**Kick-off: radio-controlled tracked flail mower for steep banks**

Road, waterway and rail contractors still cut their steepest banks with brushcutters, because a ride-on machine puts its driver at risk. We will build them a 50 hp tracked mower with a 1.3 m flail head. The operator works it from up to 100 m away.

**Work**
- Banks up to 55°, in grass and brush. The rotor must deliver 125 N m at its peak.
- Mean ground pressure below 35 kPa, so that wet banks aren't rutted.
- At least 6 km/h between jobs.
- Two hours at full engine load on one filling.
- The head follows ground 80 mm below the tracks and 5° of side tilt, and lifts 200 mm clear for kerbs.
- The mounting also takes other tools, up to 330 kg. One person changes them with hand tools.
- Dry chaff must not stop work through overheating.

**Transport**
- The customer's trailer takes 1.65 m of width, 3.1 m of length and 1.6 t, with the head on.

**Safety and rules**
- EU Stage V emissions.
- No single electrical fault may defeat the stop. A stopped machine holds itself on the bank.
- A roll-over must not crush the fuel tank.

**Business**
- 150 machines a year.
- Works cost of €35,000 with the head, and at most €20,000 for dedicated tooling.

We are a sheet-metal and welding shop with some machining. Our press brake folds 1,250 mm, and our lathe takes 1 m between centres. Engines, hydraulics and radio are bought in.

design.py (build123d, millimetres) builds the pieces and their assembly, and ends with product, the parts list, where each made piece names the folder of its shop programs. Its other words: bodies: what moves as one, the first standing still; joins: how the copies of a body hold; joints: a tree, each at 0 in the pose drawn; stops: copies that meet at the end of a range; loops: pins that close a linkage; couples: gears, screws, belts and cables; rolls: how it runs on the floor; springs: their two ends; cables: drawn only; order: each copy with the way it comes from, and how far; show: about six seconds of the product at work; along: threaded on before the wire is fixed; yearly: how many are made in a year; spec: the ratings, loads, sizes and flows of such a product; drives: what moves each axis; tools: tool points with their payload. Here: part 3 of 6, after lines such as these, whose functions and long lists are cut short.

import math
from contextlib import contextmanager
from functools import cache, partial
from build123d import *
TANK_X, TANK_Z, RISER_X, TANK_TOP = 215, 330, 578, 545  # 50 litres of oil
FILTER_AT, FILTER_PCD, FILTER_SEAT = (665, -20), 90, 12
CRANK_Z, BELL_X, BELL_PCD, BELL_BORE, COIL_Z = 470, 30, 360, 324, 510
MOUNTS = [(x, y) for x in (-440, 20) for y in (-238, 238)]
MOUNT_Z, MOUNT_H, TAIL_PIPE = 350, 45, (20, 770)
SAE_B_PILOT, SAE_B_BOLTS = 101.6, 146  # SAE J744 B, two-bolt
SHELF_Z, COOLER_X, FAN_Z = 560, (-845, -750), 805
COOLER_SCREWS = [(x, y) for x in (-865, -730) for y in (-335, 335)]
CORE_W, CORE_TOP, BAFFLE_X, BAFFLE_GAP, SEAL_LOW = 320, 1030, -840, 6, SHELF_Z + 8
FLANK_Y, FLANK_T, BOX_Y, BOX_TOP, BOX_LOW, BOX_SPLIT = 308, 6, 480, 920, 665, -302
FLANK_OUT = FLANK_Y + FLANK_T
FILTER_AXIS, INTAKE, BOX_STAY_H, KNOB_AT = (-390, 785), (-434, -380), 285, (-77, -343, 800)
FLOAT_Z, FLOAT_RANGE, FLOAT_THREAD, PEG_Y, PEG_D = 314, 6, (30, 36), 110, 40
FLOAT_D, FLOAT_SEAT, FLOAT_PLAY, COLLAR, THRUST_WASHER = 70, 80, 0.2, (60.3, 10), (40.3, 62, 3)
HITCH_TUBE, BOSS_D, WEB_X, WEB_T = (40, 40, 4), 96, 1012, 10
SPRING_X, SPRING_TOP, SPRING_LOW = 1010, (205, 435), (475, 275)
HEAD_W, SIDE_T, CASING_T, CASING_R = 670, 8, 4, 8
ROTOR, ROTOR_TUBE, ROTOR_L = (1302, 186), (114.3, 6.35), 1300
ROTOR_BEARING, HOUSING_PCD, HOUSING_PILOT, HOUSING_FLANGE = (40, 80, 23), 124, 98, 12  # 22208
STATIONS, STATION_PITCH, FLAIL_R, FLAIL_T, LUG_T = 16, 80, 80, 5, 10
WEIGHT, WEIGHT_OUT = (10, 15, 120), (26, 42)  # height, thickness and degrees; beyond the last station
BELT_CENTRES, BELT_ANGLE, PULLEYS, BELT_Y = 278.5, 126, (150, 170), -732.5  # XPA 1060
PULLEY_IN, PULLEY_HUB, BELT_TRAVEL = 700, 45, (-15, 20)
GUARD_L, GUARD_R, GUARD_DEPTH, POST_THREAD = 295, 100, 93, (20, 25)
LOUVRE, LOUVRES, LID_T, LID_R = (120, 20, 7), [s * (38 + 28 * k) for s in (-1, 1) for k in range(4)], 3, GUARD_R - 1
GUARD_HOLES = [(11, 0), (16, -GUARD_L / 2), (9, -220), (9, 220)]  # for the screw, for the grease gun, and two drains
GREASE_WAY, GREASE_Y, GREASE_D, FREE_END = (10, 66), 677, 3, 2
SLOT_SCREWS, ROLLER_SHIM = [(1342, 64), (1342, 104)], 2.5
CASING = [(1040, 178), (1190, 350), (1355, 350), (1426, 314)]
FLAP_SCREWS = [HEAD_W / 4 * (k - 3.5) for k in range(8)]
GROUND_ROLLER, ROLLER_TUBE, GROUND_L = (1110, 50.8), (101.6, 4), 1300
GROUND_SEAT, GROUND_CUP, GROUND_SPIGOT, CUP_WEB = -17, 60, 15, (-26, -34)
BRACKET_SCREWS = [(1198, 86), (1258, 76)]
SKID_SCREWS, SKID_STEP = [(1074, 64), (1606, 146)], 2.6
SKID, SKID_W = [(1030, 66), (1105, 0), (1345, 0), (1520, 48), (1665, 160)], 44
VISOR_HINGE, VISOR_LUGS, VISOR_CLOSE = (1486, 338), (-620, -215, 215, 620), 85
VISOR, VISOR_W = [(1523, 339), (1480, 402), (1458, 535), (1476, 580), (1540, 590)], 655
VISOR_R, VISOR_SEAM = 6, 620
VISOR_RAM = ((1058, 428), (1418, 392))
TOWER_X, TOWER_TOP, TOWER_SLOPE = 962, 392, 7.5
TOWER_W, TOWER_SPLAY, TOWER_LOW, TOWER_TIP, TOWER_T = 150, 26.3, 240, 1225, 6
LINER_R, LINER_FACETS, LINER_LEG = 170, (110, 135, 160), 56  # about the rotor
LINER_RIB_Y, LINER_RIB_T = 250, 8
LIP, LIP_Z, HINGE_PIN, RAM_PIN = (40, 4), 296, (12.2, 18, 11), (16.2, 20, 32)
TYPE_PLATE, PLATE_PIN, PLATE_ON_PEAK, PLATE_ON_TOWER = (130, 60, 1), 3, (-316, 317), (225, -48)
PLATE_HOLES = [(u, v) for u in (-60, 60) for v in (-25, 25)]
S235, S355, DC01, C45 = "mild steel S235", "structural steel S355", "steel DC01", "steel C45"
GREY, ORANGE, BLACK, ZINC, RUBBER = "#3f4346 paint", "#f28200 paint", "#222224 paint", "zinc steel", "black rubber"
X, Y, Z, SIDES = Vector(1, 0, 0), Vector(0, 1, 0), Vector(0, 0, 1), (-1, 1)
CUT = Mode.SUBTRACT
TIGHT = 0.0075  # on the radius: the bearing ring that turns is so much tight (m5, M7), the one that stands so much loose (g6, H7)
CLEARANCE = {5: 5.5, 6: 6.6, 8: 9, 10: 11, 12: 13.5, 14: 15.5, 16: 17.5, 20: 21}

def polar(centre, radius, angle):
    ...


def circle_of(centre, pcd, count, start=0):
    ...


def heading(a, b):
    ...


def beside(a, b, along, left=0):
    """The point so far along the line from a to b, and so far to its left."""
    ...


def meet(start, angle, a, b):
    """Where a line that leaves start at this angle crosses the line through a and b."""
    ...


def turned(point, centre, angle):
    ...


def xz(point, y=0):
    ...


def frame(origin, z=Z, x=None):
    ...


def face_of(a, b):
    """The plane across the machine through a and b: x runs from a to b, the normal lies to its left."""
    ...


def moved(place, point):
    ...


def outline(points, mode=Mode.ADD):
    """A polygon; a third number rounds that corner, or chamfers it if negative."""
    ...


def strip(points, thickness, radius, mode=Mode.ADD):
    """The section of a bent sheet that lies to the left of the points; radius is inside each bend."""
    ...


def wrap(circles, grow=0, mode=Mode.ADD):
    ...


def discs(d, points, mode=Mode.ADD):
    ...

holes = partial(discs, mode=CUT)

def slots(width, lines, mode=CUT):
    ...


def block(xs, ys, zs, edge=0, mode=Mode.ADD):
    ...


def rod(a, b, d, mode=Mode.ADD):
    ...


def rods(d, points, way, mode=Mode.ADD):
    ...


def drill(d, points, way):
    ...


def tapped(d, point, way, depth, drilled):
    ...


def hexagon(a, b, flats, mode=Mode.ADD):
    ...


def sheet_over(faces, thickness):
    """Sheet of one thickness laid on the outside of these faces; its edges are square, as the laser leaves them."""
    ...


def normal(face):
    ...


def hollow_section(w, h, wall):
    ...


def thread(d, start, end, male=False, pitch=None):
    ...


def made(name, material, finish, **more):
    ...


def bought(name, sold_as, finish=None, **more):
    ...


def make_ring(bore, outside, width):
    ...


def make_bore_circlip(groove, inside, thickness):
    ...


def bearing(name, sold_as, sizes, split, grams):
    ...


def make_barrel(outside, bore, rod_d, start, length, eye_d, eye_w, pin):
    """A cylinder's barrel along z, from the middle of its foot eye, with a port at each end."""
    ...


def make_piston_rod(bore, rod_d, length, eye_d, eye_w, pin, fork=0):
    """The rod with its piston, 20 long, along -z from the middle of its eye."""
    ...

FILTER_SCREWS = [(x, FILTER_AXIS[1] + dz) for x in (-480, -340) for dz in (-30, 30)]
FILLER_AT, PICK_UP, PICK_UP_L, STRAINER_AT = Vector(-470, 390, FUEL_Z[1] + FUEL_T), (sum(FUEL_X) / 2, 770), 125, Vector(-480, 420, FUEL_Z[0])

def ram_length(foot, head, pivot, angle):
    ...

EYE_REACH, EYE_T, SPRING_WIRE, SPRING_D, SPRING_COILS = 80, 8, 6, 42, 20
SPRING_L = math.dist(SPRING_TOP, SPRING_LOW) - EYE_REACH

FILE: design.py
@bought("Eye bolt", "eye bolt DIN 444 M10x110", ZINC, threads=[thread(10, (0, 0, -30), (0, 0, 55), True)])
def make_eye_bolt():
    with BuildPart() as part:
        rod((0, 0, -30), (0, 0, EYE_REACH - 16), 10)
        rod((0, 0, 0), (0, 0, EYE_REACH - 8), 7.8)
        rod((-EYE_T / 2, 0, EYE_REACH), (EYE_T / 2, 0, EYE_REACH), 22)
        drill(10.2, [(-EYE_T, 0, EYE_REACH)], X * 2 * EYE_T)
    return part.part


@bought("Balance spring", "extension spring 6x42 with swivel eyes, 20 coils, 14 N/mm, 220 N initial tension, free length 174", ZINC, material="spring steel")
def make_balance_spring():  # from the middle of one eye to the middle of the other
    # Its 1060 N on a lever of 209 mm carry the 221 N m by which the drive side is heavier; the eye bolt sets the head level.
    r, eye, start, end = (SPRING_D - SPRING_WIRE) / 2, 8.3, 30, SPRING_L - 30
    with BuildPart() as part:
        with BuildSketch(Plane.XZ):
            discs(SPRING_WIRE, [(r, start + (end - start) * k / (SPRING_COILS - 1)) for k in range(SPRING_COILS)])
            outline([(0, start - 12), (4, start - 12), (r + 1, start), (r + 1, end), (4, end + 12), (0, end + 12), (0, end + 8), (r - 1, end - 2), (r - 1, start + 2), (0, start - 8)])
        revolve(axis=Axis.Z)
        for z, way in ((0, 1), (SPRING_L, -1)):
            add(Solid.make_torus(eye, SPRING_WIRE / 2, frame((0, 0, z), X)))
            rod((0, 0, z + way * eye), (0, 0, z + way * 20), 5.4)
    return part.part


# ---------------------------------------------------------------- flail head
MOTOR_AXIS = polar(ROTOR, BELT_CENTRES, BELT_ANGLE)
GUARD_POST = polar(ROTOR, GUARD_L / 2, BELT_ANGLE)
MOTOR_BOLTS = circle_of(MOTOR_AXIS, SAE_B_BOLTS, 2, BELT_ANGLE - 90)
HEAD_OUT = HEAD_W + SIDE_T
SLOPE = face_of(*CASING[:2])
BEAM = beside(*CASING[2:], math.dist(*CASING[2:]) + 20, CASING_T / 2)


def head_side(ear):
    outline([(1046, 62, 15), (1100, 24, 60), (1345, 24, 100), (1515, 68, 100), (1700, 190, 30), (1700, 278, 20), (1444, 322, 60), (1365, 366, 40), (1180, 372, 40), (1030, 215, 30)])
    wrap(ear)
    holes(HOUSING_PILOT + 0.3, [ROTOR])
    slots(44, [(ROTOR, (ROTOR[0], 0))])  # lets the rotor's shaft in
    holes(CLEARANCE[10], circle_of(ROTOR, HOUSING_PCD, 4, 45))
    holes(CLEARANCE[12], SKID_SCREWS + BRACKET_SCREWS)
    holes(8, SLOT_SCREWS)
    holes(9, [(1064, 232)])
    holes(12.5, [(1560, 278)])


@made("Drive side plate", S355, GREY)
def make_drive_side_plate():
    with BuildPart() as part:
        with BuildSketch(Plane.XZ):
            head_side([(*polar(ROTOR, GUARD_L, BELT_ANGLE), GUARD_R + 2), (1036, 200, 2), (1330, 340, 2)])
            slots(SAE_B_PILOT + 0.5, [[polar(MOTOR_AXIS, v, BELT_ANGLE) for v in BELT_TRAVEL]])  # to fit and to tighten the belts
            slots(CLEARANCE[12], [[polar(p, v, BELT_ANGLE) for v in BELT_TRAVEL] for p in MOTOR_BOLTS])
        extrude(amount=SIDE_T / 2, both=True)
    return part.part


@made("Plain side plate", S355, GREY)
def make_plain_side_plate():
    with BuildPart() as part:
        with BuildSketch(Plane.XZ):
            head_side([(1315, 400, 34), (1220, 355, 0), (1385, 345, 0)])
            holes(36, [(1315, 400)])
        extrude(amount=SIDE_T / 2, both=True)
    return part.part


@made("Slot cover", S355, GREY)
def make_slot_cover():  # shuts the slot that lets the rotor in, from inside
    with BuildPart() as part:
        with BuildSketch(Plane.XZ):
            outline([(ROTOR[0] - 24, 26, 3), (ROTOR[0] + 56, 28, 6), (ROTOR[0] + 56, 126, 6), (ROTOR[0] - 24, 126, 3)])
            holes(CLEARANCE[8], SLOT_SCREWS)
        extrude(amount=2, both=True)
    return part.part


@made("Side rib", S235, GREY)
def make_side_rib():
    with BuildPart() as part:
        with BuildSketch(Plane.XZ):
            strip([(1350, 318), (1420, 296), (1520, 224)], 6, 8)
        extrude(amount=11, both=True)
    return part.part


JACK_ANGLE = BELT_ANGLE - 90 - math.degrees(math.acos(46 / (SAE_B_BOLTS / 2)))  # square to the flank of the motor's flange
JACK_TIP, JACK_OUT = polar(polar(MOTOR_AXIS, 60, JACK_ANGLE), 28, JACK_ANGLE + 90), 14


@made("Jack lug", S355, GREY)
def make_jack_lug():  # its screw pushes the motor up its slots, to tighten the belts
    with BuildPart() as part:
        with BuildSketch():
            outline([(-JACK_OUT, -16), (12, -16, 6), (12, 16, 6), (-JACK_OUT, 16)])
            holes(8, [(0, 0)])
        extrude(amount=12)
    return part.part


SPRING_WAY, SPRING_FOOT = Vector(0, SPRING_TOP[0] - SPRING_LOW[0], SPRING_LOW[1] - SPRING_TOP[1]).normalized(), Vector(SPRING_X, -SPRING_LOW[0], SPRING_LOW[1])
ANCHOR_H = SLOPE.to_local_coords(SPRING_FOOT).Z
ANCHOR_FRAME = frame(SPRING_FOOT - SLOPE.z_dir * ANCHOR_H, SLOPE.z_dir, SLOPE.z_dir.cross(SPRING_WAY))  # x is square to the spring


@made("Casing", S355, GREY)
def make_casing():  # two halves are butt-welded under the tower, since the whole is longer than the brake
    with BuildPart() as part:
        with BuildSketch(Plane.XZ):
            strip(CASING, CASING_T, CASING_R)
        extrude(amount=HEAD_W / 2, both=True)
        with BuildSketch(SLOPE):
            discs(CLEARANCE[8], [(17, y - HEAD_W / 2) for y in FLAP_SCREWS if y > 0])
        extrude(amount=CASING_T, mode=CUT)
    return part.part


def liner_line(radius):
    """From the casing's top, in three facets round the rotor, and square back to its slope."""
    first, last = LINER_FACETS[0], LINER_FACETS[-1]
    corners = [polar(ROTOR, radius / math.cos(math.radians(b - a) / 2), (a + b) / 2) for a, b in zip(LINER_FACETS, LINER_FACETS[1:])]
    heel = polar(polar(ROTOR, radius, last), LINER_LEG + LINER_R - radius, last + 90)
    return [meet(corners[0], first - 90, *CASING[1:3]), *corners, heel, meet(heel, last, *CASING[:2])]


def liner(length):
    """With the casing it makes a closed torque tube from side plate to side plate, and it takes the wear of the cut."""
    with BuildPart() as part:
        with BuildSketch(Plane.XZ):
            strip(liner_line(LINER_R), CASING_T, CASING_R)
        extrude(amount=length / 2, both=True)
    return part.part


SIDE_LINER_L = HEAD_W - LINER_RIB_Y - LINER_RIB_T / 2


@made("Middle liner", S355, GREY)
def make_middle_liner():
    return liner(2 * LINER_RIB_Y - LINER_RIB_T)


@made("Side liner", S355, GREY)
def make_side_liner():
    return liner(SIDE_LINER_L)


@made("Liner rib", S355, GREY)
def make_liner_rib():  # under each wall of the tower, it leads the wall's load into the torque tube
    tip, *corners, heel, foot = liner_line(LINER_R - CASING_T - 2)
    with BuildPart() as part:
        with BuildSketch(Plane.XZ):
            outline([(*CASING[1], CASING_R), foot, (*heel, 14), *corners[::-1], (*tip, -12)])
        extrude(amount=LINER_RIB_T / 2, both=True)
    return part.part


BEAM_SECTION = (40, 40, 4)


@made("Front beam", S355, GREY)
def make_front_beam():
    with BuildPart() as part:
        with BuildSketch():
            hollow_section(*BEAM_SECTION)
        extrude(amount=HEAD_W, both=True)
    return part.part


@made("Beam lip", S355, GREY)
def make_beam_lip():  # the shut hood's rear edge comes down over it, and leaves a gap of 3 mm that faces away from the rotor
    face = [beside(*CASING[2:], math.dist(*CASING[2:]) + BEAM_SECTION[0], left) for left in (0, 1)]
    root = meet((BEAM[0], LIP_Z), 0, *face)[0]
    with BuildPart() as part:
        with BuildSketch(Plane.XY.offset(LIP_Z)):
            with Locations((root, 0)):
                Rectangle(LIP[0], 2 * HEAD_W, align=(Align.MIN, Align.CENTER))
            slots(9, [((root + 16, s * (VISOR_W + 3)), (root + 60, s * (VISOR_W + 3))) for s in SIDES])  # for the hood's ends
        extrude(amount=-LIP[1])
    return part.part


@made("Beam lug", S355, GREY)
def make_beam_lug():
    on_top = lambda u: beside(*CASING[2:], math.dist(*CASING[2:]) + u, 20 + CASING_T / 2)
    with BuildPart() as part:
        with BuildSketch(Plane.XZ):
            wrap([(*VISOR_HINGE, 15), (*on_top(4), 0), (*on_top(38), 0)])
            holes(CLEARANCE[12], [VISOR_HINGE])
        extrude(amount=5, both=True)
    return part.part


TOWER_FRAME = face_of((TOWER_X, TOWER_TOP), polar((TOWER_X, TOWER_TOP), 100, -TOWER_SLOPE))
FOOT_HOLES = [(0, -42), (0, 42)]
RAM_SEAT = TOWER_FRAME.to_local_coords(xz(VISOR_RAM[0]))
TOWER_NOSE = meet((TOWER_X, TOWER_TOP), -TOWER_SLOPE, *[(x, z + CASING_T) for x, z in CASING[1:3]])[0]  # where its top comes down on the casing
TOWER_PLATE = TOWER_FRAME.location * Pos(*PLATE_ON_TOWER, TOWER_T) * Rot(0, 0, 90)


def tower_width(x):
    return TOWER_W + (x - TOWER_X) * math.tan(math.radians(TOWER_SPLAY))


@cache
def tower_room():
    skin = [beside(*CASING[:2], -40, CASING_T), (*beside(*CASING[1:3], -CASING_T * 0.455, CASING_T), CASING_R + CASING_T), (1300, CASING[1][1] + CASING_T)]
    with BuildPart() as room:
        with BuildSketch(Plane.XY.offset(TOWER_LOW)):
            half = [(x, tower_width(x)) for x in (TOWER_X, TOWER_NOSE - 0.5)]
            outline([(x, -y) for x, y in half] + half[::-1])
        extrude(amount=200)
        split(bisect_by=TOWER_FRAME, keep=Keep.BOTTOM)
        with BuildSketch(Plane.XZ):
            outline(skin + [(1300, 100)])
        extrude(amount=400, both=True, mode=CUT)
    return room.part


@made("Tower top", S355, GREY)
def make_tower_top():  # its front edge is welded to the casing, over the liner's seam
    with BuildPart() as part:
        sheet_over([tower_room().faces().sort_by(Axis.Z)[-1]], TOWER_T)
        with BuildSketch(TOWER_FRAME):
            for s in SIDES:
                outline([(70, s * TOWER_W, 6), (235, s * 238, 6), (215, s * TOWER_W, 6)])
            discs(CLEARANCE[10], [(RAM_SEAT.X + u, v) for u, v in FOOT_HOLES])
        extrude(amount=TOWER_T, mode=CUT)
        drill(PLATE_PIN, [moved(TOWER_PLATE, (*p, 0)) for p in PLATE_HOLES], TOWER_FRAME.z_dir * -TOWER_T)
    return part.part


def tower_side(face, plane, start, end):
    """A plate between the tower's top and the casing; its thin tip is cut off, and filled by the weld."""
    with BuildPart() as part:
        with BuildSketch(Plane.XZ):
            add(plane.to_local_coords(face))
            outline([(start, 0), (end, 0), (end, 500), (start, 500)], Mode.INTERSECT)
        extrude(amount=TOWER_T / 2, both=True)
    return part.part


@made("Tower wall", S355, GREY)
def make_tower_wall():
    wall = next(f for f in tower_room().faces() if normal(f).Y < -0.5)
    return tower_side(wall, frame((TOWER_X, -TOWER_W, 0), normal(wall), Z.cross(normal(wall))), 0, (TOWER_TIP - TOWER_X) / math.cos(math.radians(TOWER_SPLAY)))


@made("Tower rib", S355, GREY)
def make_tower_rib():  # two of them and the floor close the tower's middle as a box
    return tower_side(tower_room().intersect(Plane.XZ).faces()[0], Plane.XZ, WEB_X + WEB_T, TOWER_TIP)


@made("Tower floor", S355, GREY)
def make_tower_floor():
    slope = meet((TOWER_X, TOWER_LOW - TOWER_T), 0, *[beside(*CASING[:2], along, CASING_T) for along in (0, 1)])[0]
    half = [(TOWER_X - 12, TOWER_W, 6), (TOWER_X, TOWER_W + 8, 6), (slope, tower_width(slope) + 8)]
    with BuildPart() as part:
        with BuildSketch(Plane.XY.offset(TOWER_LOW)):
            outline([(p[0], -p[1], *p[2:]) for p in half] + half[::-1])
            holes(12, [(TOWER_X + 25, 0), (slope - 15, 0)])  # drains
            holes(30, [(slope - 22, s * (TOWER_W + 22)) for s in SIDES])
        extrude(amount=-TOWER_T)
    return part.part


@made("Tower back", S355, GREY)
def make_tower_back():
    with BuildPart() as part:
        with BuildSketch(Plane.YZ.offset(TOWER_X)):
            outline([(-TOWER_W, TOWER_LOW), (TOWER_W, TOWER_LOW), (TOWER_W, TOWER_TOP), (-TOWER_W, TOWER_TOP)])
            holes(FLOAT_D + 0.3, [(0, FLOAT_Z)])
            slots(PEG_D + 2, [[polar((0, FLOAT_Z), PEG_Y, a + w * (FLOAT_RANGE - 0.5)) for w in SIDES] for a in (0, 180)])
        extrude(amount=-12)
    return part.part

@made("Tower web", S355, GREY)
def make_tower_web():  # holds the far end of the float pin
    half, top = tower_width(WEB_X), TOWER_TOP - (WEB_X + WEB_T - TOWER_X) * math.tan(math.radians(TOWER_SLOPE))
    with BuildPart() as part:
        with BuildSketch(Plane.YZ.offset(WEB_X)):
            outline([(-half, TOWER_LOW), (half, TOWER_LOW), (half, top), (-half, top)])
            holes(FLOAT_D + 0.3, [(0, FLOAT_Z)])
        extrude(amount=WEB_T)
    return part.part


@made("Spring anchor", S355, GREY)
def make_spring_anchor():
    with BuildPart() as part:
        with BuildSketch(Plane.YZ):
            wrap([(0, ANCHOR_H, 14), (-30, CASING_T, 0), (65, CASING_T, 0)])
            holes(CLEARANCE[10], [(0, ANCHOR_H)])
        extrude(amount=EYE_T / 2, both=True)
    return part.part


@made("Rear flap", "rubber", RUBBER)
def make_rear_flap():  # in the plane of the casing's slope; cut flat, and drawn as it hangs by its own weight
    with BuildPart() as part:
        with BuildSketch(Plane.XZ):
            strip([(-152, -12), (-70, CASING_T), (34, CASING_T)], 5, 400)
        extrude(amount=HEAD_W - 8, both=True)
        drill(CLEARANCE[8], [(17, y, CASING_T) for y in FLAP_SCREWS], Z * 5)
    return part.part


@made("Front flap", "rubber", "#4a4b4d rubber")
def make_front_flap():  # in the plane of the hood's lip; cut flat, and drawn as it droops from the raised hood
    with BuildPart() as part:
        with BuildSketch(Plane.XZ):
            strip([(14, 0), (120, 0), polar((120, 0), 105, -30)], 5, 200)
        extrude(amount=VISOR_W, both=True)
        drill(CLEARANCE[8], [(34, y, 0) for y in FLAP_SCREWS], Z * 5)
    return part.part


@made("Clamp strip", S235, ZINC)
def make_clamp_strip():
    with BuildPart() as part:
        with BuildSketch():
            RectangleRounded(28, 2 * VISOR_W - 20, 2)
            holes(CLEARANCE[8], [(0, y) for y in FLAP_SCREWS])
        extrude(amount=4)
    return part.part


VISOR_FACE, VISOR_LIP = face_of(*VISOR[1:3]), face_of(*VISOR[3:])


def visor_length(length):
    with BuildPart() as part:
        with BuildSketch(Plane.XZ):
            strip(VISOR[::-1], 3, VISOR_R)
        extrude(amount=length / 2, both=True)
    return part.part


@made("Head hood strip", S355, GREY)
def make_head_hood_strip():  # butt-welded to each end and ground flush, since the whole hood is longer than the brake
    return visor_length(VISOR_W - VISOR_SEAM)


@made("Head hood", S355, GREY)
def make_head_hood():
    with BuildPart() as part:
        add(visor_length(2 * VISOR_SEAM))
        drill(CLEARANCE[8], [VISOR_LIP.from_local_coords((34, y, 0)) for y in FLAP_SCREWS], VISOR_LIP.z_dir * -3)
        drill(CLEARANCE[10], [VISOR_FACE.from_local_coords((42 + u, v, 0)) for u, v in FOOT_HOLES], VISOR_FACE.z_dir * -3)
    return part.part


@made("Hood stiffener", S355, GREY)
def make_hood_stiffener():  # inside the hood, from lug to lug behind the ram's foot
    with BuildPart() as part:
        with BuildSketch():
            RectangleRounded(62, 500, 8)
            holes(CLEARANCE[10], FOOT_HOLES)
        extrude(amount=-8)
    return part.part


@made("Hood end", S355, GREY)
def make_hood_end():
    with BuildPart() as part:
        with BuildSketch(Plane.XZ):
            outline([(1506, 335, 12), (1536, 335, 12), (1554, 408, 12), (1522, 420, 8), (1502, 508, 10), (1545, 530, 6), VISOR[4], *[(*p, VISOR_R + 3) for p in VISOR[3:0:-1]], (1500, 372)])
            holes(7, [(1518, 402), (1538, 402)])
        extrude(amount=3, both=True)
    return part.part


@made("Hood lug", S355, GREY)
def make_hood_lug():
    with BuildPart() as part:
        with BuildSketch(Plane.XZ):
            wrap([(*VISOR_HINGE, 16), (*VISOR[0], 0), (*beside(*VISOR[:2], 60), 0)])
            holes(HINGE_SEAT, [VISOR_HINGE])
        extrude(amount=5, both=True)
    return part.part


# At each pivot of the hood and of its ram, the screw clamps a hardened sleeve
HINGE_SEAT = 20
bought("Hinge sleeve", "hardened steel bush 12x18x11", "steel")(partial(make_ring, *HINGE_PIN))
bought("Hinge bush", "self-lubricating bronze bush 18x20x10", "bronze", material="phosphor bronze")(partial(make_ring, HINGE_PIN[1] + 0.12, HINGE_SEAT + 0.04, 10))
bought("Ram sleeve", "hardened steel bush 16x20x32", "steel")(partial(make_ring, *RAM_PIN))


@made("Ram foot", S235, ZINC)
def make_ram_foot():
    with BuildPart() as part:
        with BuildSketch():
            RectangleRounded(62, 112, 8)
            holes(CLEARANCE[10], FOOT_HOLES)
        extrude(amount=8)
    return part.part


def ram_lug(pin):
    with BuildPart() as part:
        with BuildSketch(Plane.XZ):
            wrap([(*pin, 19), (-29, 8, 0), (29, 8, 0)])
            holes(16.3, [pin])
        extrude(amount=4, both=True)
    return part.part


@made("Tower ram lug", S235, ZINC)
def make_tower_ram_lug():
    return ram_lug((0, RAM_SEAT.Z - 6))


@made("Hood ram lug", S235, ZINC)
def make_hood_ram_lug():
    pin = VISOR_FACE.to_local_coords(xz(VISOR_RAM[1]))
    return ram_lug((pin.X - 42, pin.Z))


VISOR_SHORT, VISOR_LONG = (ram_length(*VISOR_RAM, VISOR_HINGE, a) for a in (0, -VISOR_CLOSE))
HOOD_RAM = "double-acting cylinder 32/20x115, with holding valve, port reliefs at 80 bar and self-lubricating 20 mm bushes in both eyes"


@bought("Hood barrel", HOOD_RAM, GREY, grams=2000)
def make_hood_barrel():
    return make_barrel(42, (32, 50, 72 + VISOR_LONG - VISOR_SHORT), 20, 26, 250, 34, 31, RAM_PIN[1])


@bought("Hood rod", HOOD_RAM, "chrome", grams=800)
def make_hood_rod():
    return make_piston_rod(32, 20, VISOR_SHORT - 77, 34, 31, RAM_PIN[1])


@made("Skid runner", S355, GREY)
def make_skid_runner():
    with BuildPart() as part:
        with BuildSketch(Plane.XZ):
            strip(SKID, 8, 120)
        extrude(amount=SKID_W / 2, both=True)
    return part.part


@made("Skid web", S355, GREY)
def make_skid_web():  # it swings about its rear screw to three more heights
    sole = [(*beside(b, c, 8 * math.tan(math.radians(heading(b, c) - heading(a, b)) / 2), 8), 120) for a, b, c in zip(SKID, SKID[1:], SKID[2:])]
    with BuildPart() as part:
        with BuildSketch(Plane.XZ):
            outline([beside(*SKID[:2], 12, 8), *sole, beside(*SKID[:-3:-1], 10, -8), (1652, 238, 10), (1572, 238, 20), (1500, 120, 150), (1380, 52, 150), (1120, 52, 30), (1085, 88, 14), (1048, 88, 8)])
            holes(CLEARANCE[12], SKID_SCREWS + [turned(*SKID_SCREWS[::-1], SKID_STEP * k) for k in (1, 2, 3)])
        extrude(amount=3, both=True)
    return part.part


# Rotor
@made("Rotor tube", S355, BLACK)
def make_rotor_tube():  # cold-drawn precision tube, EN 10305-2, ordered by its bore of 101.6 +-0.15
    return make_ring(ROTOR_TUBE[0] - 2 * ROTOR_TUBE[1], ROTOR_TUBE[0], ROTOR_L)


PLUG, JOURNAL = (595, 625), 645
SHAFT_END, KEY, KEY_FLOOR = 35, (10, 8, 36), 12.5  # DIN 6885 A


CLIP_Y, CLIP_GROOVE, SEAT_R = JOURNAL + ROTOR_BEARING[2], (1.85, 37.5), ROTOR_BEARING[0] / 2 + TIGHT  # DIN 471


KEY_Y, SHAFT_TIP = PULLEY_IN + 20.5, PULLEY_IN + 41
INNER_SLEEVE, OUTER_SLEEVE = (40, 50, JOURNAL - PLUG[1]), (SHAFT_END, 40, 20)  # the seals' hardened lands
bought("Inner sleeve", "inner ring IR 40x50x20, plunge-ground", "steel")(partial(make_ring, *INNER_SLEEVE))
bought("Outer sleeve", "inner ring IR 35x40x20, plunge-ground", "steel")(partial(make_ring, *OUTER_SLEEVE))


def rotor_stub(end):
    plug = ROTOR_TUBE[0] / 2 - ROTOR_TUBE[1] - 0.15
    groove = [(SEAT_R, CLIP_Y), (CLIP_GROOVE[1] / 2, CLIP_Y), (CLIP_GROOVE[1] / 2, CLIP_Y + CLIP_GROOVE[0]), (SEAT_R, CLIP_Y + CLIP_GROOVE[0])]
    section = [(0, PLUG[0]), (plug, PLUG[0], -2), (plug, PLUG[1], -2), (SEAT_R, PLUG[1]), *groove, *end]
    outline([(p[0], p[1] - PLUG[0], *p[2:]) for p in section])


@bought("Circlip", "circlip DIN 471 40x1.75", "blackened steel", material="spring steel", flexible=True)
def make_circlip():
    with BuildPart() as part:
        with BuildSketch():
            Circle(23.2)
            Circle(CLIP_GROOVE[1] / 2, mode=CUT)
            Rectangle(30, 4, align=(Align.MIN, Align.CENTER), mode=CUT)
        extrude(amount=1.75)
    return part.part


@made("Drive stub", S355, BLACK)
def make_drive_stub():  # grease goes from the nipple in its end to the room between bearing and outer seal
    step_y, end_r = PULLEY_IN - OUTER_SLEEVE[2], SHAFT_END / 2 + TIGHT
    with BuildPart() as part:
        with BuildSketch(Plane.XZ):
            rotor_stub([(SEAT_R, step_y, -0.5), (end_r, step_y), (end_r, SHAFT_TIP, -1), (0, SHAFT_TIP)])
        revolve(axis=Axis.Z)
        tapped(8, (0, 0, SHAFT_TIP - PLUG[0]), -Z, *GREASE_WAY)
        drill(GREASE_D, [(0, 0, GREASE_Y - PLUG[0])], X * -25)
        with BuildSketch(frame((KEY_FLOOR, 0, KEY_Y - PLUG[0]), X, Z)):
            SlotOverall(KEY[2], KEY[0])
        extrude(amount=6, mode=CUT)
    return part.part


@made("Plain stub", S355, BLACK)
def make_plain_stub():
    with BuildPart() as part:
        with BuildSketch(Plane.XZ):
            rotor_stub([(SEAT_R, CLIP_Y + 7, -1), (0, CLIP_Y + 7)])
        revolve(axis=Axis.Z)
    return part.part


@bought("Rotor key", "parallel key DIN 6885 A 10x8x36", "steel")
def make_rotor_key():
    with BuildPart() as part:
        with BuildSketch():
            SlotOverall(KEY[2], KEY[0])
        extrude(amount=KEY[1])
    return part.part


@made("Rotor lug", S355, BLACK)
def make_rotor_lug():
    with BuildPart() as part:
        with BuildSketch():
            wrap([(FLAIL_R, 0, 18), (44, 32, 0), (44, -32, 0)])
            Circle(ROTOR_TUBE[0] / 2, mode=CUT)
            holes(12.3, [(FLAIL_R, 0)])
        extrude(amount=LUG_T / 2, both=True)
    return part.part


@made("Balance weight", S355, BLACK)
def make_balance_weight():  # 153 g at a radius of 52 mm
    # Two at each end are turned round the tube, from opposite each other to side by side, and welded on where the balancing
    # machine asks. That gives 0 to 16 kg mm an end, in any direction: together they correct 1 mm of offset and bow.
    r = ROTOR_TUBE[0] / 2
    with BuildPart() as part:
        with BuildSketch():
            Circle(r + WEIGHT[0])
            Circle(r, mode=CUT)
            outline([(0, 0), polar((0, 0), 200, -WEIGHT[2] / 2), polar((0, 0), 200, WEIGHT[2] / 2)], Mode.INTERSECT)
        extrude(amount=WEIGHT[1] / 2, both=True)
    return part.part


FLAIL_GAP, FLAIL_W, FLAIL_KNEE, FLAIL_LEG = 2 * FLAIL_T + 1, 40, 30, 62
FLAIL_BEVEL, FLAIL_GROUND = 30, 4.5
bought("Flail bush", "hardened steel bush 12x18x11", "steel")(partial(make_ring, 12.2, 18, FLAIL_GAP))


def flail_blank():
    """Half of a Y flail: x points away from the rotor, the tip bends toward +z."""
    with BuildPart() as part:
        with BuildSketch(Plane.XZ):
            strip([(-19, 0), (FLAIL_KNEE, 0), polar((FLAIL_KNEE, 0), FLAIL_LEG, 45)], FLAIL_T, 10)
        extrude(amount=FLAIL_W / 2, both=True)
        fillet(part.edges().filter_by(Axis.Z).group_by(Axis.X)[0], 19)
        drill(18.5, [(0, 0, 0)], Z * FLAIL_T)
    return part.part


@made("Flail", C45, "blackened steel")
def make_flail():  # hardened steel, ground on both edges for either way round
    leg = frame((FLAIL_KNEE, 0, 0), (1, 0, 1), Y)
    run = FLAIL_GROUND / math.tan(math.radians(FLAIL_BEVEL))
    with BuildPart() as part:
        add(flail_blank())
        with BuildSketch(leg):
            for s in SIDES:
                outline([(s * FLAIL_W / 2, FLAIL_GROUND), (s * (FLAIL_W / 2 - 2 * run), -FLAIL_GROUND), (s * FLAIL_W / 2, -FLAIL_GROUND)])
        extrude(amount=FLAIL_LEG + 1, both=True, mode=CUT)
    return part.part


ROLLER_SPHERE, SPHERICAL = 35, "spherical roller bearing 22208 C3, 40x80x23"


@bought("Rotor bearing inner", SPHERICAL, "steel", grams=340)
def make_rotor_bearing_inner():  # with its rollers, which are drawn as their envelope
    with BuildPart() as part:
        add(make_ring(*ROTOR_BEARING))
        with Locations((0, 0, ROTOR_BEARING[2] / 2)):
            Sphere(ROLLER_SPHERE - 0.03, mode=Mode.INTERSECT)
    return part.part


@bought("Rotor bearing outer", SPHERICAL, "steel", grams=180)
def make_rotor_bearing_outer():
    with BuildPart() as part:
        add(make_ring(*ROTOR_BEARING))
        with Locations((0, 0, ROTOR_BEARING[2] / 2)):
            Sphere(ROLLER_SPHERE, mode=CUT)
    return part.part


bought("Inner seal", "shaft seal 50x80x10", RUBBER, material="rubber NBR")(partial(make_ring, 50, 80, 10))
bought("Outer seal", "shaft seal 40x68x8", RUBBER, material="rubber NBR")(partial(make_ring, 40, 68, 8))


BORE_GROOVE = (2.65, 83.5)  # DIN 472
RING_FACE, HOUSING_NOSE = JOURNAL + ROTOR_BEARING[2] + 0.05 - HEAD_OUT, 630 - HEAD_OUT


bought("Bore circlip", "circlip DIN 472 80x2.5", "blackened steel", material="spring steel", flexible=True)(partial(make_bore_circlip, BORE_GROOVE[1], 72, 2.5))


@made("Bearing cover", S235, GREY)
def make_bearing_cover():  # shuts the free end's housing and carries its grease nipple
    with BuildPart() as part:
        with BuildSketch():
            Circle(74)
            holes(CLEARANCE[10], circle_of((0, 0), HOUSING_PCD, 4, 45))
            holes(8, [(0, 0)])
        extrude(amount=6)
    return part.part


@made("Bearing housing", S355, GREY)
def make_bearing_housing():  # z points outward from the side plate's face
    # On the drive side a circlip holds the ring against the shoulder; on the other it slides 2 mm either way.
    # Old grease leaves under the inner seal, whose lip faces the rotor, and through the gap between the nose and the rotor's tube.
    seat, clip = ROTOR_BEARING[1] / 2 + TIGHT, JOURNAL - HEAD_OUT
    groove = [(seat, clip), (BORE_GROOVE[1] / 2, clip), (BORE_GROOVE[1] / 2, clip - BORE_GROOVE[0]), (seat, clip - BORE_GROOVE[0])]
    with BuildPart() as part:
        with BuildSketch(Plane.XZ):
            outline([(seat, HOUSING_NOSE, -1), (HOUSING_PILOT / 2, HOUSING_NOSE, -1), (HOUSING_PILOT / 2, 0), (74, 0), (74, HOUSING_FLANGE, -1), (34, HOUSING_FLANGE, -1), (34, RING_FACE), (seat, RING_FACE), *groove])
        revolve(axis=Axis.Z)
        drill(CLEARANCE[10], [(*p, 0) for p in circle_of((0, 0), HOUSING_PCD, 4, 45)], Z * HOUSING_FLANGE)
    return part.part


def vee_pulley(pitch_d, bore, key):  # drawn in one with its slit taper bush and screws
    r = pitch_d / 2 + 2.75
    grooves = [p for z in (-22.5, -7.5, 7.5, 22.5) for p in ((r, z - 6.35), (r - 13, z - 2.3), (r - 13, z + 2.3), (r, z + 6.35))]
    with BuildPart() as part:
        with BuildSketch(Plane.XZ):
            outline([(bore / 2, -32.5), (r, -32.5), *grooves, (r, 32.5), (r - 20, 32.5), (r - 20, PULLEY_HUB - 32.5), (bore / 2, PULLEY_HUB - 32.5)])
        revolve(axis=Axis.Z)
        block((0, bore / 2 + 3.8), (-key / 2, key / 2), (-32.5, 32.5), mode=CUT)
    return part.part


@bought("Rotor pulley", "V-belt pulley SPA 150-4 with taper-lock bush 2517, whose two screws clamp it on the shaft, bore 35 with keyway", "blackened steel", material="cast iron")
def make_rotor_pulley():
    return vee_pulley(PULLEYS[0], SHAFT_END, KEY[0])


@bought("Motor pulley", "V-belt pulley SPA 170-4 with taper-lock bush 2517, whose two screws clamp it on the shaft, bore 25 with keyway", "blackened steel", material="cast iron")
def make_motor_pulley():
    return vee_pulley(PULLEYS[1], 25, 8)


@bought("Drive belt", "V-belt XPA 1060, one of a matched set of four", RUBBER, material="rubber CR")
def make_drive_belt():  # each carries 11 kW on these pulleys
    wheels = [(*ROTOR, PULLEYS[0] / 2 + 2.75), (*MOTOR_AXIS, PULLEYS[1] / 2 + 2.75)]
    with BuildPart() as part:
        with BuildSketch(Plane.XZ):
            wrap(wheels, 0)
            wrap(wheels, -9, CUT)
        extrude(amount=3.5, both=True)
    return part.part


bought("Washer M12", "ISO7089 M12", ZINC)(partial(make_ring, 13, 24, 2.5))
FLAIL_MOTOR = "hydraulic axial piston motor 30 cc, 320 bar, SAE B, with flushing and anti-cavitation valves"
MOTOR_PORTS = [(-34, -132), (34, -132), (0, -98)]


@bought("Flail motor", FLAIL_MOTOR, GREY, grams=11500, threads=[thread(12, (0, s * SAE_B_BOLTS / 2, 0), (0, s * SAE_B_BOLTS / 2, -18)) for s in SIDES] + [thread(20, (74, y, z), (60, y, z)) for y, z in MOTOR_PORTS])
def make_flail_motor():  # z along the shaft from the flange's face, x toward the hoses
    with BuildPart() as part:
        with BuildSketch():
            for s in SIDES:
                wrap([(0, 0, 60), (0, s * SAE_B_BOLTS / 2, 14)])
            holes(12, [(0, s * SAE_B_BOLTS / 2) for s in SIDES])
        extrude(amount=-18)
        rod((0, 0, 0), (0, 0, 8), SAE_B_PILOT)
        block((-54, 54), (-54, 54), (-100, -16), 20)
        block((-58, 62), (-56, 56), (-160, -76), 8)
        rod((0, 0, -50), (52, 36, -50), 40)
        for y, z in MOTOR_PORTS:
            hexagon((60, y, z), (74, y, z), 27)
        drill(20, [(74, y, z) for y, z in MOTOR_PORTS], X * -14)
        drill(25.1, [(0, 0, 8)], Z * -60)
    return part.part


@bought("Flail motor shaft", FLAIL_MOTOR, "steel", grams=500)
def make_flail_motor_shaft():
    with BuildPart() as part:
        rod((0, 0, -51.9), (0, 0, SHAFT_TIP - HEAD_W), 25)
        rod((0, 0, 8.2), (0, 0, PULLEY_IN - HEAD_W), 32)
        block((8, 15.5), (-4, 4), [KEY_Y - HEAD_W + s * KEY[2] / 2 for s in SIDES])
    return part.part


HOSE_WAY = xz(polar((0, 0), 1, 40))
HOSE_END = Z * 24 + HOSE_WAY * 66


@bought("Hose end", "swaged 45 degree hose end, 3/4 inch, with swivel nut", ZINC, threads=[thread(20, (0, 0, 0), (0, 0, -10), True)])
def make_hose_end():  # its G3/4 thread and the motor's ports are drawn as M20
    with BuildPart() as part:
        rod((0, 0, -10), (0, 0, 24), 20)
        hexagon((0, 0, 0), (0, 0, 16), 27)
        rod((-4, 0, 20.6), HOSE_END, 18)
        rod(HOSE_END - HOSE_WAY * 44, HOSE_END, 28)
    return part.part


@made("Guard post", S355, GREY)
def make_guard_post():
    with BuildPart() as part:
        with BuildSketch(Plane.XZ):
            outline([(0, 0), (12, 0, -1), (12, GUARD_DEPTH, -1), (0, GUARD_DEPTH)])
        revolve(axis=Axis.Z)
        tapped(10, (0, 0, GUARD_DEPTH), -Z, *POST_THREAD)
    return part.part


@made("Guard tab", S355, GREY)
def make_guard_tab():  # two keep the guard from turning on its post
    with BuildPart() as part:
        with BuildSketch(Plane.XZ):
            outline([(-15, 0), (15, 0), (15, 16, 4), (-15, 16, 4)])
        extrude(amount=3, both=True)
    return part.part


@made("Belt guard half", S235, GREY)
def make_belt_guard_half():  # two are welded into the oval rim; x runs along the belts from the post
    with BuildPart() as part:
        with BuildSketch():
            SlotCenterToCenter(GUARD_L, 2 * GUARD_R)
            SlotCenterToCenter(GUARD_L, 2 * GUARD_R - 6, mode=CUT)
            split(bisect_by=Plane.YZ)
        extrude(amount=GUARD_DEPTH)
    return part.part


def louvre(u, z):
    """The hood of a louvre that opens toward the rotor's end of the guard."""
    long, wide, high = LOUVRE
    mouth, root = u - wide / 2, u + wide / 2
    (a, b, c), (d, e, f) = ([(mouth, s * long / 2, z), (root, s * long / 2, z), (mouth, s * (long / 2 - high), z + high)] for s in SIDES)
    return Solid(Shell([Face(Wire.make_polygon(corners)) for corners in ((a, b, c), (d, f, e), (a, d, e, b), (b, e, f, c), (a, c, f, d))]))


@made("Belt guard lid", DC01, GREY)
def make_belt_guard_lid():
    with BuildPart() as part:
        with BuildSketch():
            SlotCenterToCenter(GUARD_L, 2 * LID_R)
            for d, u in GUARD_HOLES:
                holes(d, [(u, 0)])
        extrude(amount=LID_T)
        add([louvre(u, LID_T) for u in LOUVRES])
        add([louvre(u, 0) for u in LOUVRES], mode=CUT)
    return part.part


# Ground roller
@made("Roller tube", S355, GREY)
def make_roller_tube():
    return make_ring(ROLLER_TUBE[0] - 2 * ROLLER_TUBE[1], ROLLER_TUBE[0], GROUND_L - 2 * GROUND_CUP)


@made("Roller end", S355, GREY)
def make_roller_end():  # the roller is too long to bore, so the seam lies 43 mm behind the seat, beyond a solid web
    r, seat, tail = ROLLER_TUBE[0] / 2, 26 - TIGHT, -GROUND_CUP - GROUND_SPIGOT
    spigot = r - ROLLER_TUBE[1] - 0.15
    with BuildPart() as part:
        with BuildSketch(Plane.XZ):
            outline([(0, CUP_WEB[0]), (0, CUP_WEB[1]), (40, CUP_WEB[1]), (40, tail, -1), (spigot, tail, -1), (spigot, -GROUND_CUP), (r, -GROUND_CUP), (r, 6, -1), (seat, 6, -1), (seat, GROUND_SEAT), (22, GROUND_SEAT), (22, CUP_WEB[0])])
        revolve(axis=Axis.Z)
    return part.part


bearing("Ground bearing", "ball bearing 6205-2RS C3, 25x52x15", (25, 52, 15), 33.6, 130)
bought("Ground seal", "triple-lip mud seal 32x52x7", RUBBER, material="rubber NBR")(partial(make_ring, 32, 52, 7))


@made("Roller stub", S355, GREY)
def make_roller_stub():
    r, face, shoulder = 12.5 - TIGHT, HEAD_W - ROLLER_SHIM - 6 - GROUND_L / 2, GROUND_SEAT + 15
    with BuildPart() as part:
        with BuildSketch(Plane.XZ):
            outline([(0, GROUND_SEAT - 3), (r, GROUND_SEAT - 3, -1), (r, shoulder), (16, shoulder, -0.5), (16, face), (10, face), (10, face + 5, -1), (0, face + 5)])
        revolve(axis=Axis.Z)
    return part.part


@made("Roller bracket", S355, GREY)
def make_roller_bracket():  # on its lower hole it raises the cut from 32 to 60 mm
    high_cut = turned(BRACKET_SCREWS[1], BRACKET_SCREWS[0], -19)
    with BuildPart() as part:
        with BuildSketch(Plane.XZ):
            wrap([(*GROUND_ROLLER, 24), (*high_cut, 18), (*BRACKET_SCREWS[1], 18), (*BRACKET_SCREWS[0], 22)])
            holes(20.3, [GROUND_ROLLER])
            holes(CLEARANCE[12], [*BRACKET_SCREWS, high_cut])
        extrude(amount=3, both=True)
    return part.part


# ---------------------------------------------------------------- engine, pumps and cooling
ENGINE = "three-cylinder turbo diesel engine 1.66 l, 36 kW at 2800 rpm, with particulate filter, fuel filter with water separator and lift pump, 12 V starter and alternator"
FOOT_Z = MOUNT_Z + MOUNT_H
BELL_SCREWS = circle_of((0, CRANK_Z), BELL_PCD, 6)
COUPLING_SCREWS = circle_of((0, CRANK_Z), 170, 4, 45)
PUMP_SCREWS = circle_of((0, CRANK_Z), SAE_B_BOLTS, 2)
PUMP_PLATE_D, PUMP_PLATE_T, PUMP_SPIGOT = 396, 12, 5
PUMP_X = BELL_X + PUMP_PLATE_T


@bought("Engine", ENGINE, "#77786c paint", grams=165000, threads=[thread(10, (BELL_X, *p), (BELL_X - 25, *p)) for p in BELL_SCREWS])
def make_engine():
    with BuildPart() as part:
        block((-470, -130), (-120, 120), (262, 380), 20)  # sump
        block((-500, -65), (-130, 130), (360, 725), 12)  # block
        block((-490, -90), (-112, 112), (715, 835), 8)  # head
        block((-480, -190), (-75, 85), (820, 915), 22)  # rocker cover
        block((-530, -495), (-132, 185), (395, 690), 12)  # gear case
        rod((-70, 0, CRANK_Z), (BELL_X, 0, CRANK_Z), 396)  # flywheel housing
        for x, y in MOUNTS:
            root = min(x, BELL_X - 45)
            block((root - 35, root + 35), (y * 0.5, y * 1.12), (FOOT_Z, FOOT_Z + 15))
            block((x - 35, x + 35), (y * 0.85, y * 1.12), (FOOT_Z, FOOT_Z + 15))
        rod((-330, 165, 560), (-330, 165, 680), 80)  # fuel filter
        rod((-525, 175, 790), (-385, 175, 790), 132)  # alternator
        rod((-240, 160, 560), (-65, 160, 560), 86)  # starter
        rod((-300, -120, 560), (-300, -215, 560), 84)  # oil filter
        block((-450, -150), (100, 165), (740, 825), 14)  # intake manifold
        block((-535, -425), (70, 170), (830, 985), 14)  # throttle and EGR valve
        rods(44, [(-510, 120, 970), (-455, 120, 970)], Z * 42)
        rod((-480, -20, 860), (-525, -20, 900), 58)  # thermostat
        rod((-440, 0, 905), (-440, 0, 940), 46)  # oil filler
        rods(24, [(x, 25, 905) for x in (-380, -305, -230)], Z * 45)  # injectors
        block((-455, -400), (-150, -100), (815, 925), 8)  # boost sensor and lifting eye
        rod((-50, 0, CRANK_Z), (BELL_X, 0, CRANK_Z), BELL_BORE, CUT)
        rod((-540, 0, CRANK_Z), (0, 0, CRANK_Z), 60.1, CUT)
        drill(10, [(BELL_X, *p) for p in BELL_SCREWS], X * -25)
        drill(CLEARANCE[12], [(x, y, FOOT_Z) for x, y in MOUNTS], Z * 15)
    return part.part


@bought("Exhaust set", ENGINE, "steel", grams=24000)
def make_exhaust_set():
    with BuildPart() as part:
        block((-390, -160), (-160, -112), (735, 800), 10)  # manifold
        for x, d in ((-330, 128), (-255, 118)):  # compressor and turbine
            add(Solid.make_torus(d / 2 - 22, 24, frame((x, -190, 835), X)))
        rod((-385, -190, 835), (-120, -190, 835), 62)
        rod((-335, -190, 835), (-325, -190, 835), 90)
        rod((-260, -190, 835), (-250, -190, 835), 84)
        rod((-255, -140, 780), (-255, -185, 830), 52)
        rod((-362, -215, 915), (-312, -215, 915), 52)  # wastegate capsule and rod
        rod((-335, -210, 910), (-332, -200, 875), 14)
        rod((-320, -215, 915), (-232, -215, 915), 7)
        rod((-75, -225, 850), (-75, 205, 850), 186)  # particulate filter
        rods(198, [(-75, y, 850) for y in (-110, 90)], Y * 16)
        rod((-40, 170, 820), xz(TAIL_PIPE, 180), 54)
        rod(xz(TAIL_PIPE, 150), xz(TAIL_PIPE, 285), 56)
        rod(xz(TAIL_PIPE, 215), xz(TAIL_PIPE, 285), 50, CUT)
        add(make_engine(), mode=CUT)
    return part.part


@bought("Tail pipe", "stainless exhaust elbow 60 mm, 45 degrees, with band clamp and heat guard", "stainless steel", grams=900)
def make_tail_pipe():  # along z from the end of the filter's stub; it blows outward and forward, away from the fuel tank
    with BuildPart() as part:
        with BuildLine(Plane.XZ) as path:
            FilletPolyline((0, -36), (0, 125), polar((0, 125), 110, 45), radius=90)
        with BuildSketch(Plane.XY.offset(-36)):
            Circle(30)
            Circle(28, mode=CUT)
        sweep(path=path.line)
        for outside, z, long in ((66, -32, 24), (84, 24, 60)):
            add(Pos(0, 0, z) * make_ring(59, outside, long))
    return part.part


@bought("Crankshaft", ENGINE, "steel", grams=32000, threads=[thread(10, (-5, *p), (-30, *p)) for p in COUPLING_SCREWS])
def make_crankshaft():  # with flywheel and pulley
    with BuildPart() as part:
        rod((-560, 0, CRANK_Z), (-45, 0, CRANK_Z), 60)
        rod((-49.9, 0, CRANK_Z), (-1, 0, CRANK_Z), 310)
        drill(200.05, [(-5, 0, CRANK_Z)], X * 4)  # centres the coupling
        rod((-560, 0, CRANK_Z), (-530.1, 0, CRANK_Z), 130)
        drill(10, [(-5, *p) for p in COUPLING_SCREWS], X * -25)
    return part.part


@bought("Engine mount", "captive rubber mount 70x45, interlocked against rebound and shear, M12 stud and M12 thread", RUBBER, material="rubber NR", grams=600, threads=[thread(12, (0, 0, 0), (0, 0, -28), True), thread(12, (0, 0, MOUNT_H), (0, 0, MOUNT_H - 18))])
def make_engine_mount():
    with BuildPart() as part:
        rod((0, 0, 0), (0, 0, MOUNT_H), 70)
        rod((0, 0, -28), (0, 0, 0), 12)
        drill(12, [(0, 0, MOUNT_H)], Z * -18)
    return part.part


@bought("Pump buffer", "rubber buffer 70x45 with M12 stud", RUBBER, material="rubber NBR", grams=300, threads=[thread(12, (0, 0, 0), (0, 0, -10), True)])
def make_pump_buffer():  # the last piston pump sits 1 mm into it
    with BuildPart() as part:
        rod((0, 0, 0), (0, 0, MOUNT_H), 70)
        rod((0, 0, -10), (0, 0, 0), 12)
    return part.part


@bought("Pump coupling", "flexible flywheel coupling, 240 N m, splined hub", "black plastic", grams=1900)
def make_pump_coupling():  # the spline is drawn as a hexagon
    with BuildPart() as part:
        rod((-5, 0, CRANK_Z), (5, 0, CRANK_Z), 200)
        rod((5, 0, CRANK_Z), (26, 0, CRANK_Z), 70)
        hexagon((-5, 0, CRANK_Z), (26, 0, CRANK_Z), 20, CUT)
        drill(CLEARANCE[10], [(-5, *p) for p in COUPLING_SCREWS], X * 10)
    return part.part


def pump_plate_blank():
    return Pos(0, 0, -PUMP_SPIGOT - 1.5) * make_ring(96, PUMP_PLATE_D, 20)


@made("Pump plate", S355, GREY)
def make_pump_plate():  # its spigot centres the SAE B pilot in the flywheel housing; z points forward
    pilot, spigot, thick = SAE_B_PILOT / 2 + 0.015, BELL_BORE / 2 - 0.03, PUMP_PLATE_T
    with BuildPart() as part:
        with BuildSketch(Plane.XZ):
            outline([(pilot, -PUMP_SPIGOT, -0.5), (spigot, -PUMP_SPIGOT, -1), (spigot, 0), (PUMP_PLATE_D / 2, 0), (PUMP_PLATE_D / 2, thick, -1), (pilot, thick, -1)])
        revolve(axis=Axis.Z)
        drill(CLEARANCE[10], [(*p, 0) for p in circle_of((0, 0), BELL_PCD, 6)], Z * thick)
        drill(12, [(*p, -PUMP_SPIGOT) for p in circle_of((0, 0), SAE_B_BOLTS, 2)], Z * (thick + PUMP_SPIGOT))
    return part.part


PUMPS = "pump stack, SAE B: 28 cc and 2 x 18 cc closed-circuit piston pumps with 12 V proportional control, tandem gear pump 6 cc (services) and 6.5 cc (fan)"
PUMP_SECTIONS = [(85, 225), (232, 345), (352, 465)]


@bought("Pump stack", PUMPS, BLACK, grams=54000)
def make_pump_stack():
    with BuildPart() as part:
        with BuildSketch(Plane.YZ.offset(PUMP_X)):
            for p in PUMP_SCREWS:
                wrap([(0, CRANK_Z, 62), (*p, 15)])
            holes(CLEARANCE[12], PUMP_SCREWS)
        extrude(amount=18)
        rod((PUMP_X - 9, 0, CRANK_Z), (PUMP_X, 0, CRANK_Z), SAE_B_PILOT)
        rod((PUMP_X, 0, CRANK_Z), (480, 0, CRANK_Z), 104)
        for x0, x1 in PUMP_SECTIONS:
            block((x0 + 25 * (x0 < 100), x1), (-82, 82), (CRANK_Z - 80, CRANK_Z + 62), 12)
            rod(((x0 + x1) / 2 + 10, -115, COIL_Z), ((x0 + x1) / 2 + 10, 115, COIL_Z), 40)  # control coils
        rod((480, 0, CRANK_Z), (530, 0, CRANK_Z), 80)
        for xs in ((472, 515), (517, 560)):  # gear pumps
            block(xs, (-50, 50), (CRANK_Z - 55, CRANK_Z + 55), 14)
        rod((PUMP_X - 9, 0, CRANK_Z), (200, 0, CRANK_Z), 25.1, CUT)
        rod((69.9, 0, CRANK_Z), (80.1, 0, CRANK_Z), 35.2, CUT)
    return part.part


@bought("Pump shaft", PUMPS, "steel", grams=800)
def make_pump_shaft():
    with BuildPart() as part:
        hexagon((0, 0, CRANK_Z), (27, 0, CRANK_Z), 19.95)
        rod((27, 0, CRANK_Z), (199.9, 0, CRANK_Z), 25)
        rod((70, 0, CRANK_Z), (80, 0, CRANK_Z), 35)
    return part.part


COOLER = "water, oil and charge-air cooler with header tank and fan on a 5.5 cc hydraulic gear motor, 2 kW, with relief and 12 V reversing valve"
FAN_X = COOLER_X[0] - 30


@bought("Cooler", COOLER, BLACK, grams=31000)
def make_cooler():
    x0, x1 = COOLER_X
    with BuildPart() as part:
        block(COOLER_X, (-CORE_W, CORE_W), (SHELF_Z + 4, CORE_TOP))
        block((x0, x0 + 10), (-CORE_W, CORE_W), (SHELF_Z, SHELF_Z + 4))  # its rear rail stands on the shelf
        for s in SIDES:
            block((x0 - 35, x1 + 35), (s * 300, s * 352), (SHELF_Z, SHELF_Z + 6))
        block((x0 - 60, x0), (-290, 290), (FAN_Z - 222, FAN_Z + 222))
        rod((x0, 0, FAN_Z), (x0 - 60, 0, FAN_Z), 424, CUT)
        with BuildSketch(Plane.YZ.offset(x0 - 60)):
            for d in range(432, 90, -24):
                discs(d, [(0, FAN_Z)])
                holes(d - 6 - 4 * (d > 420), [(0, FAN_Z)])
        extrude(amount=-3)
        for angle in (45, 135):
            rod(*[(x0 - 66, *polar((0, FAN_Z), r, angle)) for r in (-250, 250)], 16)
        rod((x0 - 58, 0, FAN_Z), (x0 - 118, 0, FAN_Z), 84)
        rod((x0 - 58, 0, FAN_Z), (x0 - 100, 0, FAN_Z), 20.1, CUT)
        for k in range(14):
            block((x1 - 3, x1), (-290, 290), (600 + 20 * k, 610 + 20 * k), mode=CUT)
        rods(42, [(x1, -205, 985), (x1, 215, 985)], X * 40)
        drill(CLEARANCE[8], [(x, y, SHELF_Z) for x, y in COOLER_SCREWS], Z * 6)
    return part.part


@bought("Header tank", COOLER, "#d8d6c8 plastic", grams=1500)
def make_header_tank():
    with BuildPart() as part:
        block((COOLER_X[1], -600), (-40, 40), (900, 930))
        block((-680, -565), (-70, 110), (885, 975), 14)
        rod((-620, 60, 970), (-620, 60, 995), 44)
    return part.part


@bought("Fan", COOLER, "black plastic", grams=1600)
def make_fan():  # along z
    with BuildPart() as part:
        rod((0, 0, -27.9), (0, 0, 20), 110)
        rod((0, 0, -69.9), (0, 0, 0), 20)
        for k in range(7):
            add(Rot(0, 0, 360 * k / 7) * Rot(28, 0, 0) * Solid.make_box(160, 76, 4, Plane((45, -38, -2))))
    return part.part


@bought("Air filter", "two-stage air cleaner, 5 inch, with mounting feet", "black plastic", grams=2200, threads=[thread(8, xz(p, -FLANK_OUT), xz(p, -FLANK_OUT - 16)) for p in FILTER_SCREWS])
def make_air_filter():
    y, z = FILTER_AXIS
    with BuildPart() as part:
        rod((-500, y, z), (-215, y, z), 132)
        rod((-260, y, z), (-205, y, z), 142)
        for x in sorted({p[0] for p in FILTER_SCREWS}):
            block((x - 14, x + 14), (y, -FLANK_OUT), (z - 44, z + 44))
        rod((-410, y, z), (-410, -FLANK_OUT - 2, z), 58)
        rod((*INTAKE, z), (*INTAKE, BOX_TOP - 2), 68)
        drill(62, [(*INTAKE, BOX_TOP)], Z * -14)
        drill(63.4, [(*INTAKE, BOX_TOP - 7)], Z * -5)
        drill(8, [xz(p, -FLANK_OUT) for p in FILTER_SCREWS], Y * -16)
    return part.part


@bought("Rain cap", "air intake rain cap 155 mm, snap-in", "black plastic", material="PP", grams=300)
def make_rain_cap():
    with BuildPart() as part:
        with BuildSketch(Plane.XZ):
            outline([(0, 20), (29, 20), (29, -14), (30.9, -14), (30.9, -11.5), (31.5, -8), (31.5, -7.2), (30.9, -7.2), (30.9, 3), (62, 3), (62, 8), (76, 8), (76, 25, 4), (50, 31), (0, 31)])
        revolve(axis=Axis.Z)
    return part.part


@bought("Fuel filler", "steel weld-on filler neck, 50 mm, with sealed cap and roll-over vent valve", "steel", material=S235, grams=350)
def make_fuel_filler():
    with BuildPart() as part:
        rod((0, 0, 0), (0, 0, 24), 56)
        rod((0, 0, 20), (0, 0, 38), 72)
        drill(50, [(0, 0, 0)], Z * 30)
    return part.part


FILTER_Z, O_RING = TANK_TOP + 4 + FILTER_SEAT, (66, 3)


@bought("Filter O-ring", "ORING 66x3", material="rubber NBR")
def make_filter_o_ring():
    with BuildPart() as part:
        Torus(sum(O_RING) / 2, O_RING[1] / 2)
    return part.part


@bought("Return filter", "tank-top return filter with sealed filler cap, 10 micron", BLACK, grams=1400)
def make_return_filter():
    with BuildPart() as part:
        rod((0, 0, -170), (0, 0, 0), 60)
        rod((0, 0, 0), (0, 0, 8), 108)
        rod((0, 0, 8), (0, 0, 62), 66)
        drill(CLEARANCE[6], [(*p, 0) for p in circle_of((0, 0), FILTER_PCD, 4, 45)], Z * 8)
        add(make_ring(O_RING[0] - 2, O_RING[0] + 2 * O_RING[1], 2.3), mode=CUT)
    return part.part


FUEL_UNIT = "fuel tank unit with return, low-level switch and a weighted strainer on a flexible hose"

@bought("Fuel pick-up", FUEL_UNIT, "black plastic", material="PA6-GF30", grams=250)
def make_fuel_pick_up():  # z points into the engine bay
    with BuildPart() as part:
        rod((0, 0, -PICK_UP_L), (0, 0, 0), 16)
        rod((0, 0, 0), (0, 0, 8), 108)
        rod((0, 0, 8), (0, 0, 20), 56)
        drill(6, [(0, 0, -PICK_UP_L)], Z * (PICK_UP_L + 20))
        drill(CLEARANCE[6], [(*p, 0) for p in circle_of((0, 0), FILTER_PCD, 4, 45)], Z * 8)
        add(make_ring(O_RING[0] - 2, O_RING[0] + 2 * O_RING[1], 2.3), mode=CUT)
    return part.part


@bought("Fuel strainer", FUEL_UNIT, "brass", grams=120)
def make_fuel_strainer():  # it slides to the lowest corner, with the fuel
    with BuildPart() as part:
        block((-20, 20), (-13, 13), (0, 18), 5)
    return part.part


VENT_WAYS, VENT_PORT = [Vector(polar((0, 0), 1, angle)) for angle in (-40, 0, 40)], (42, 18)
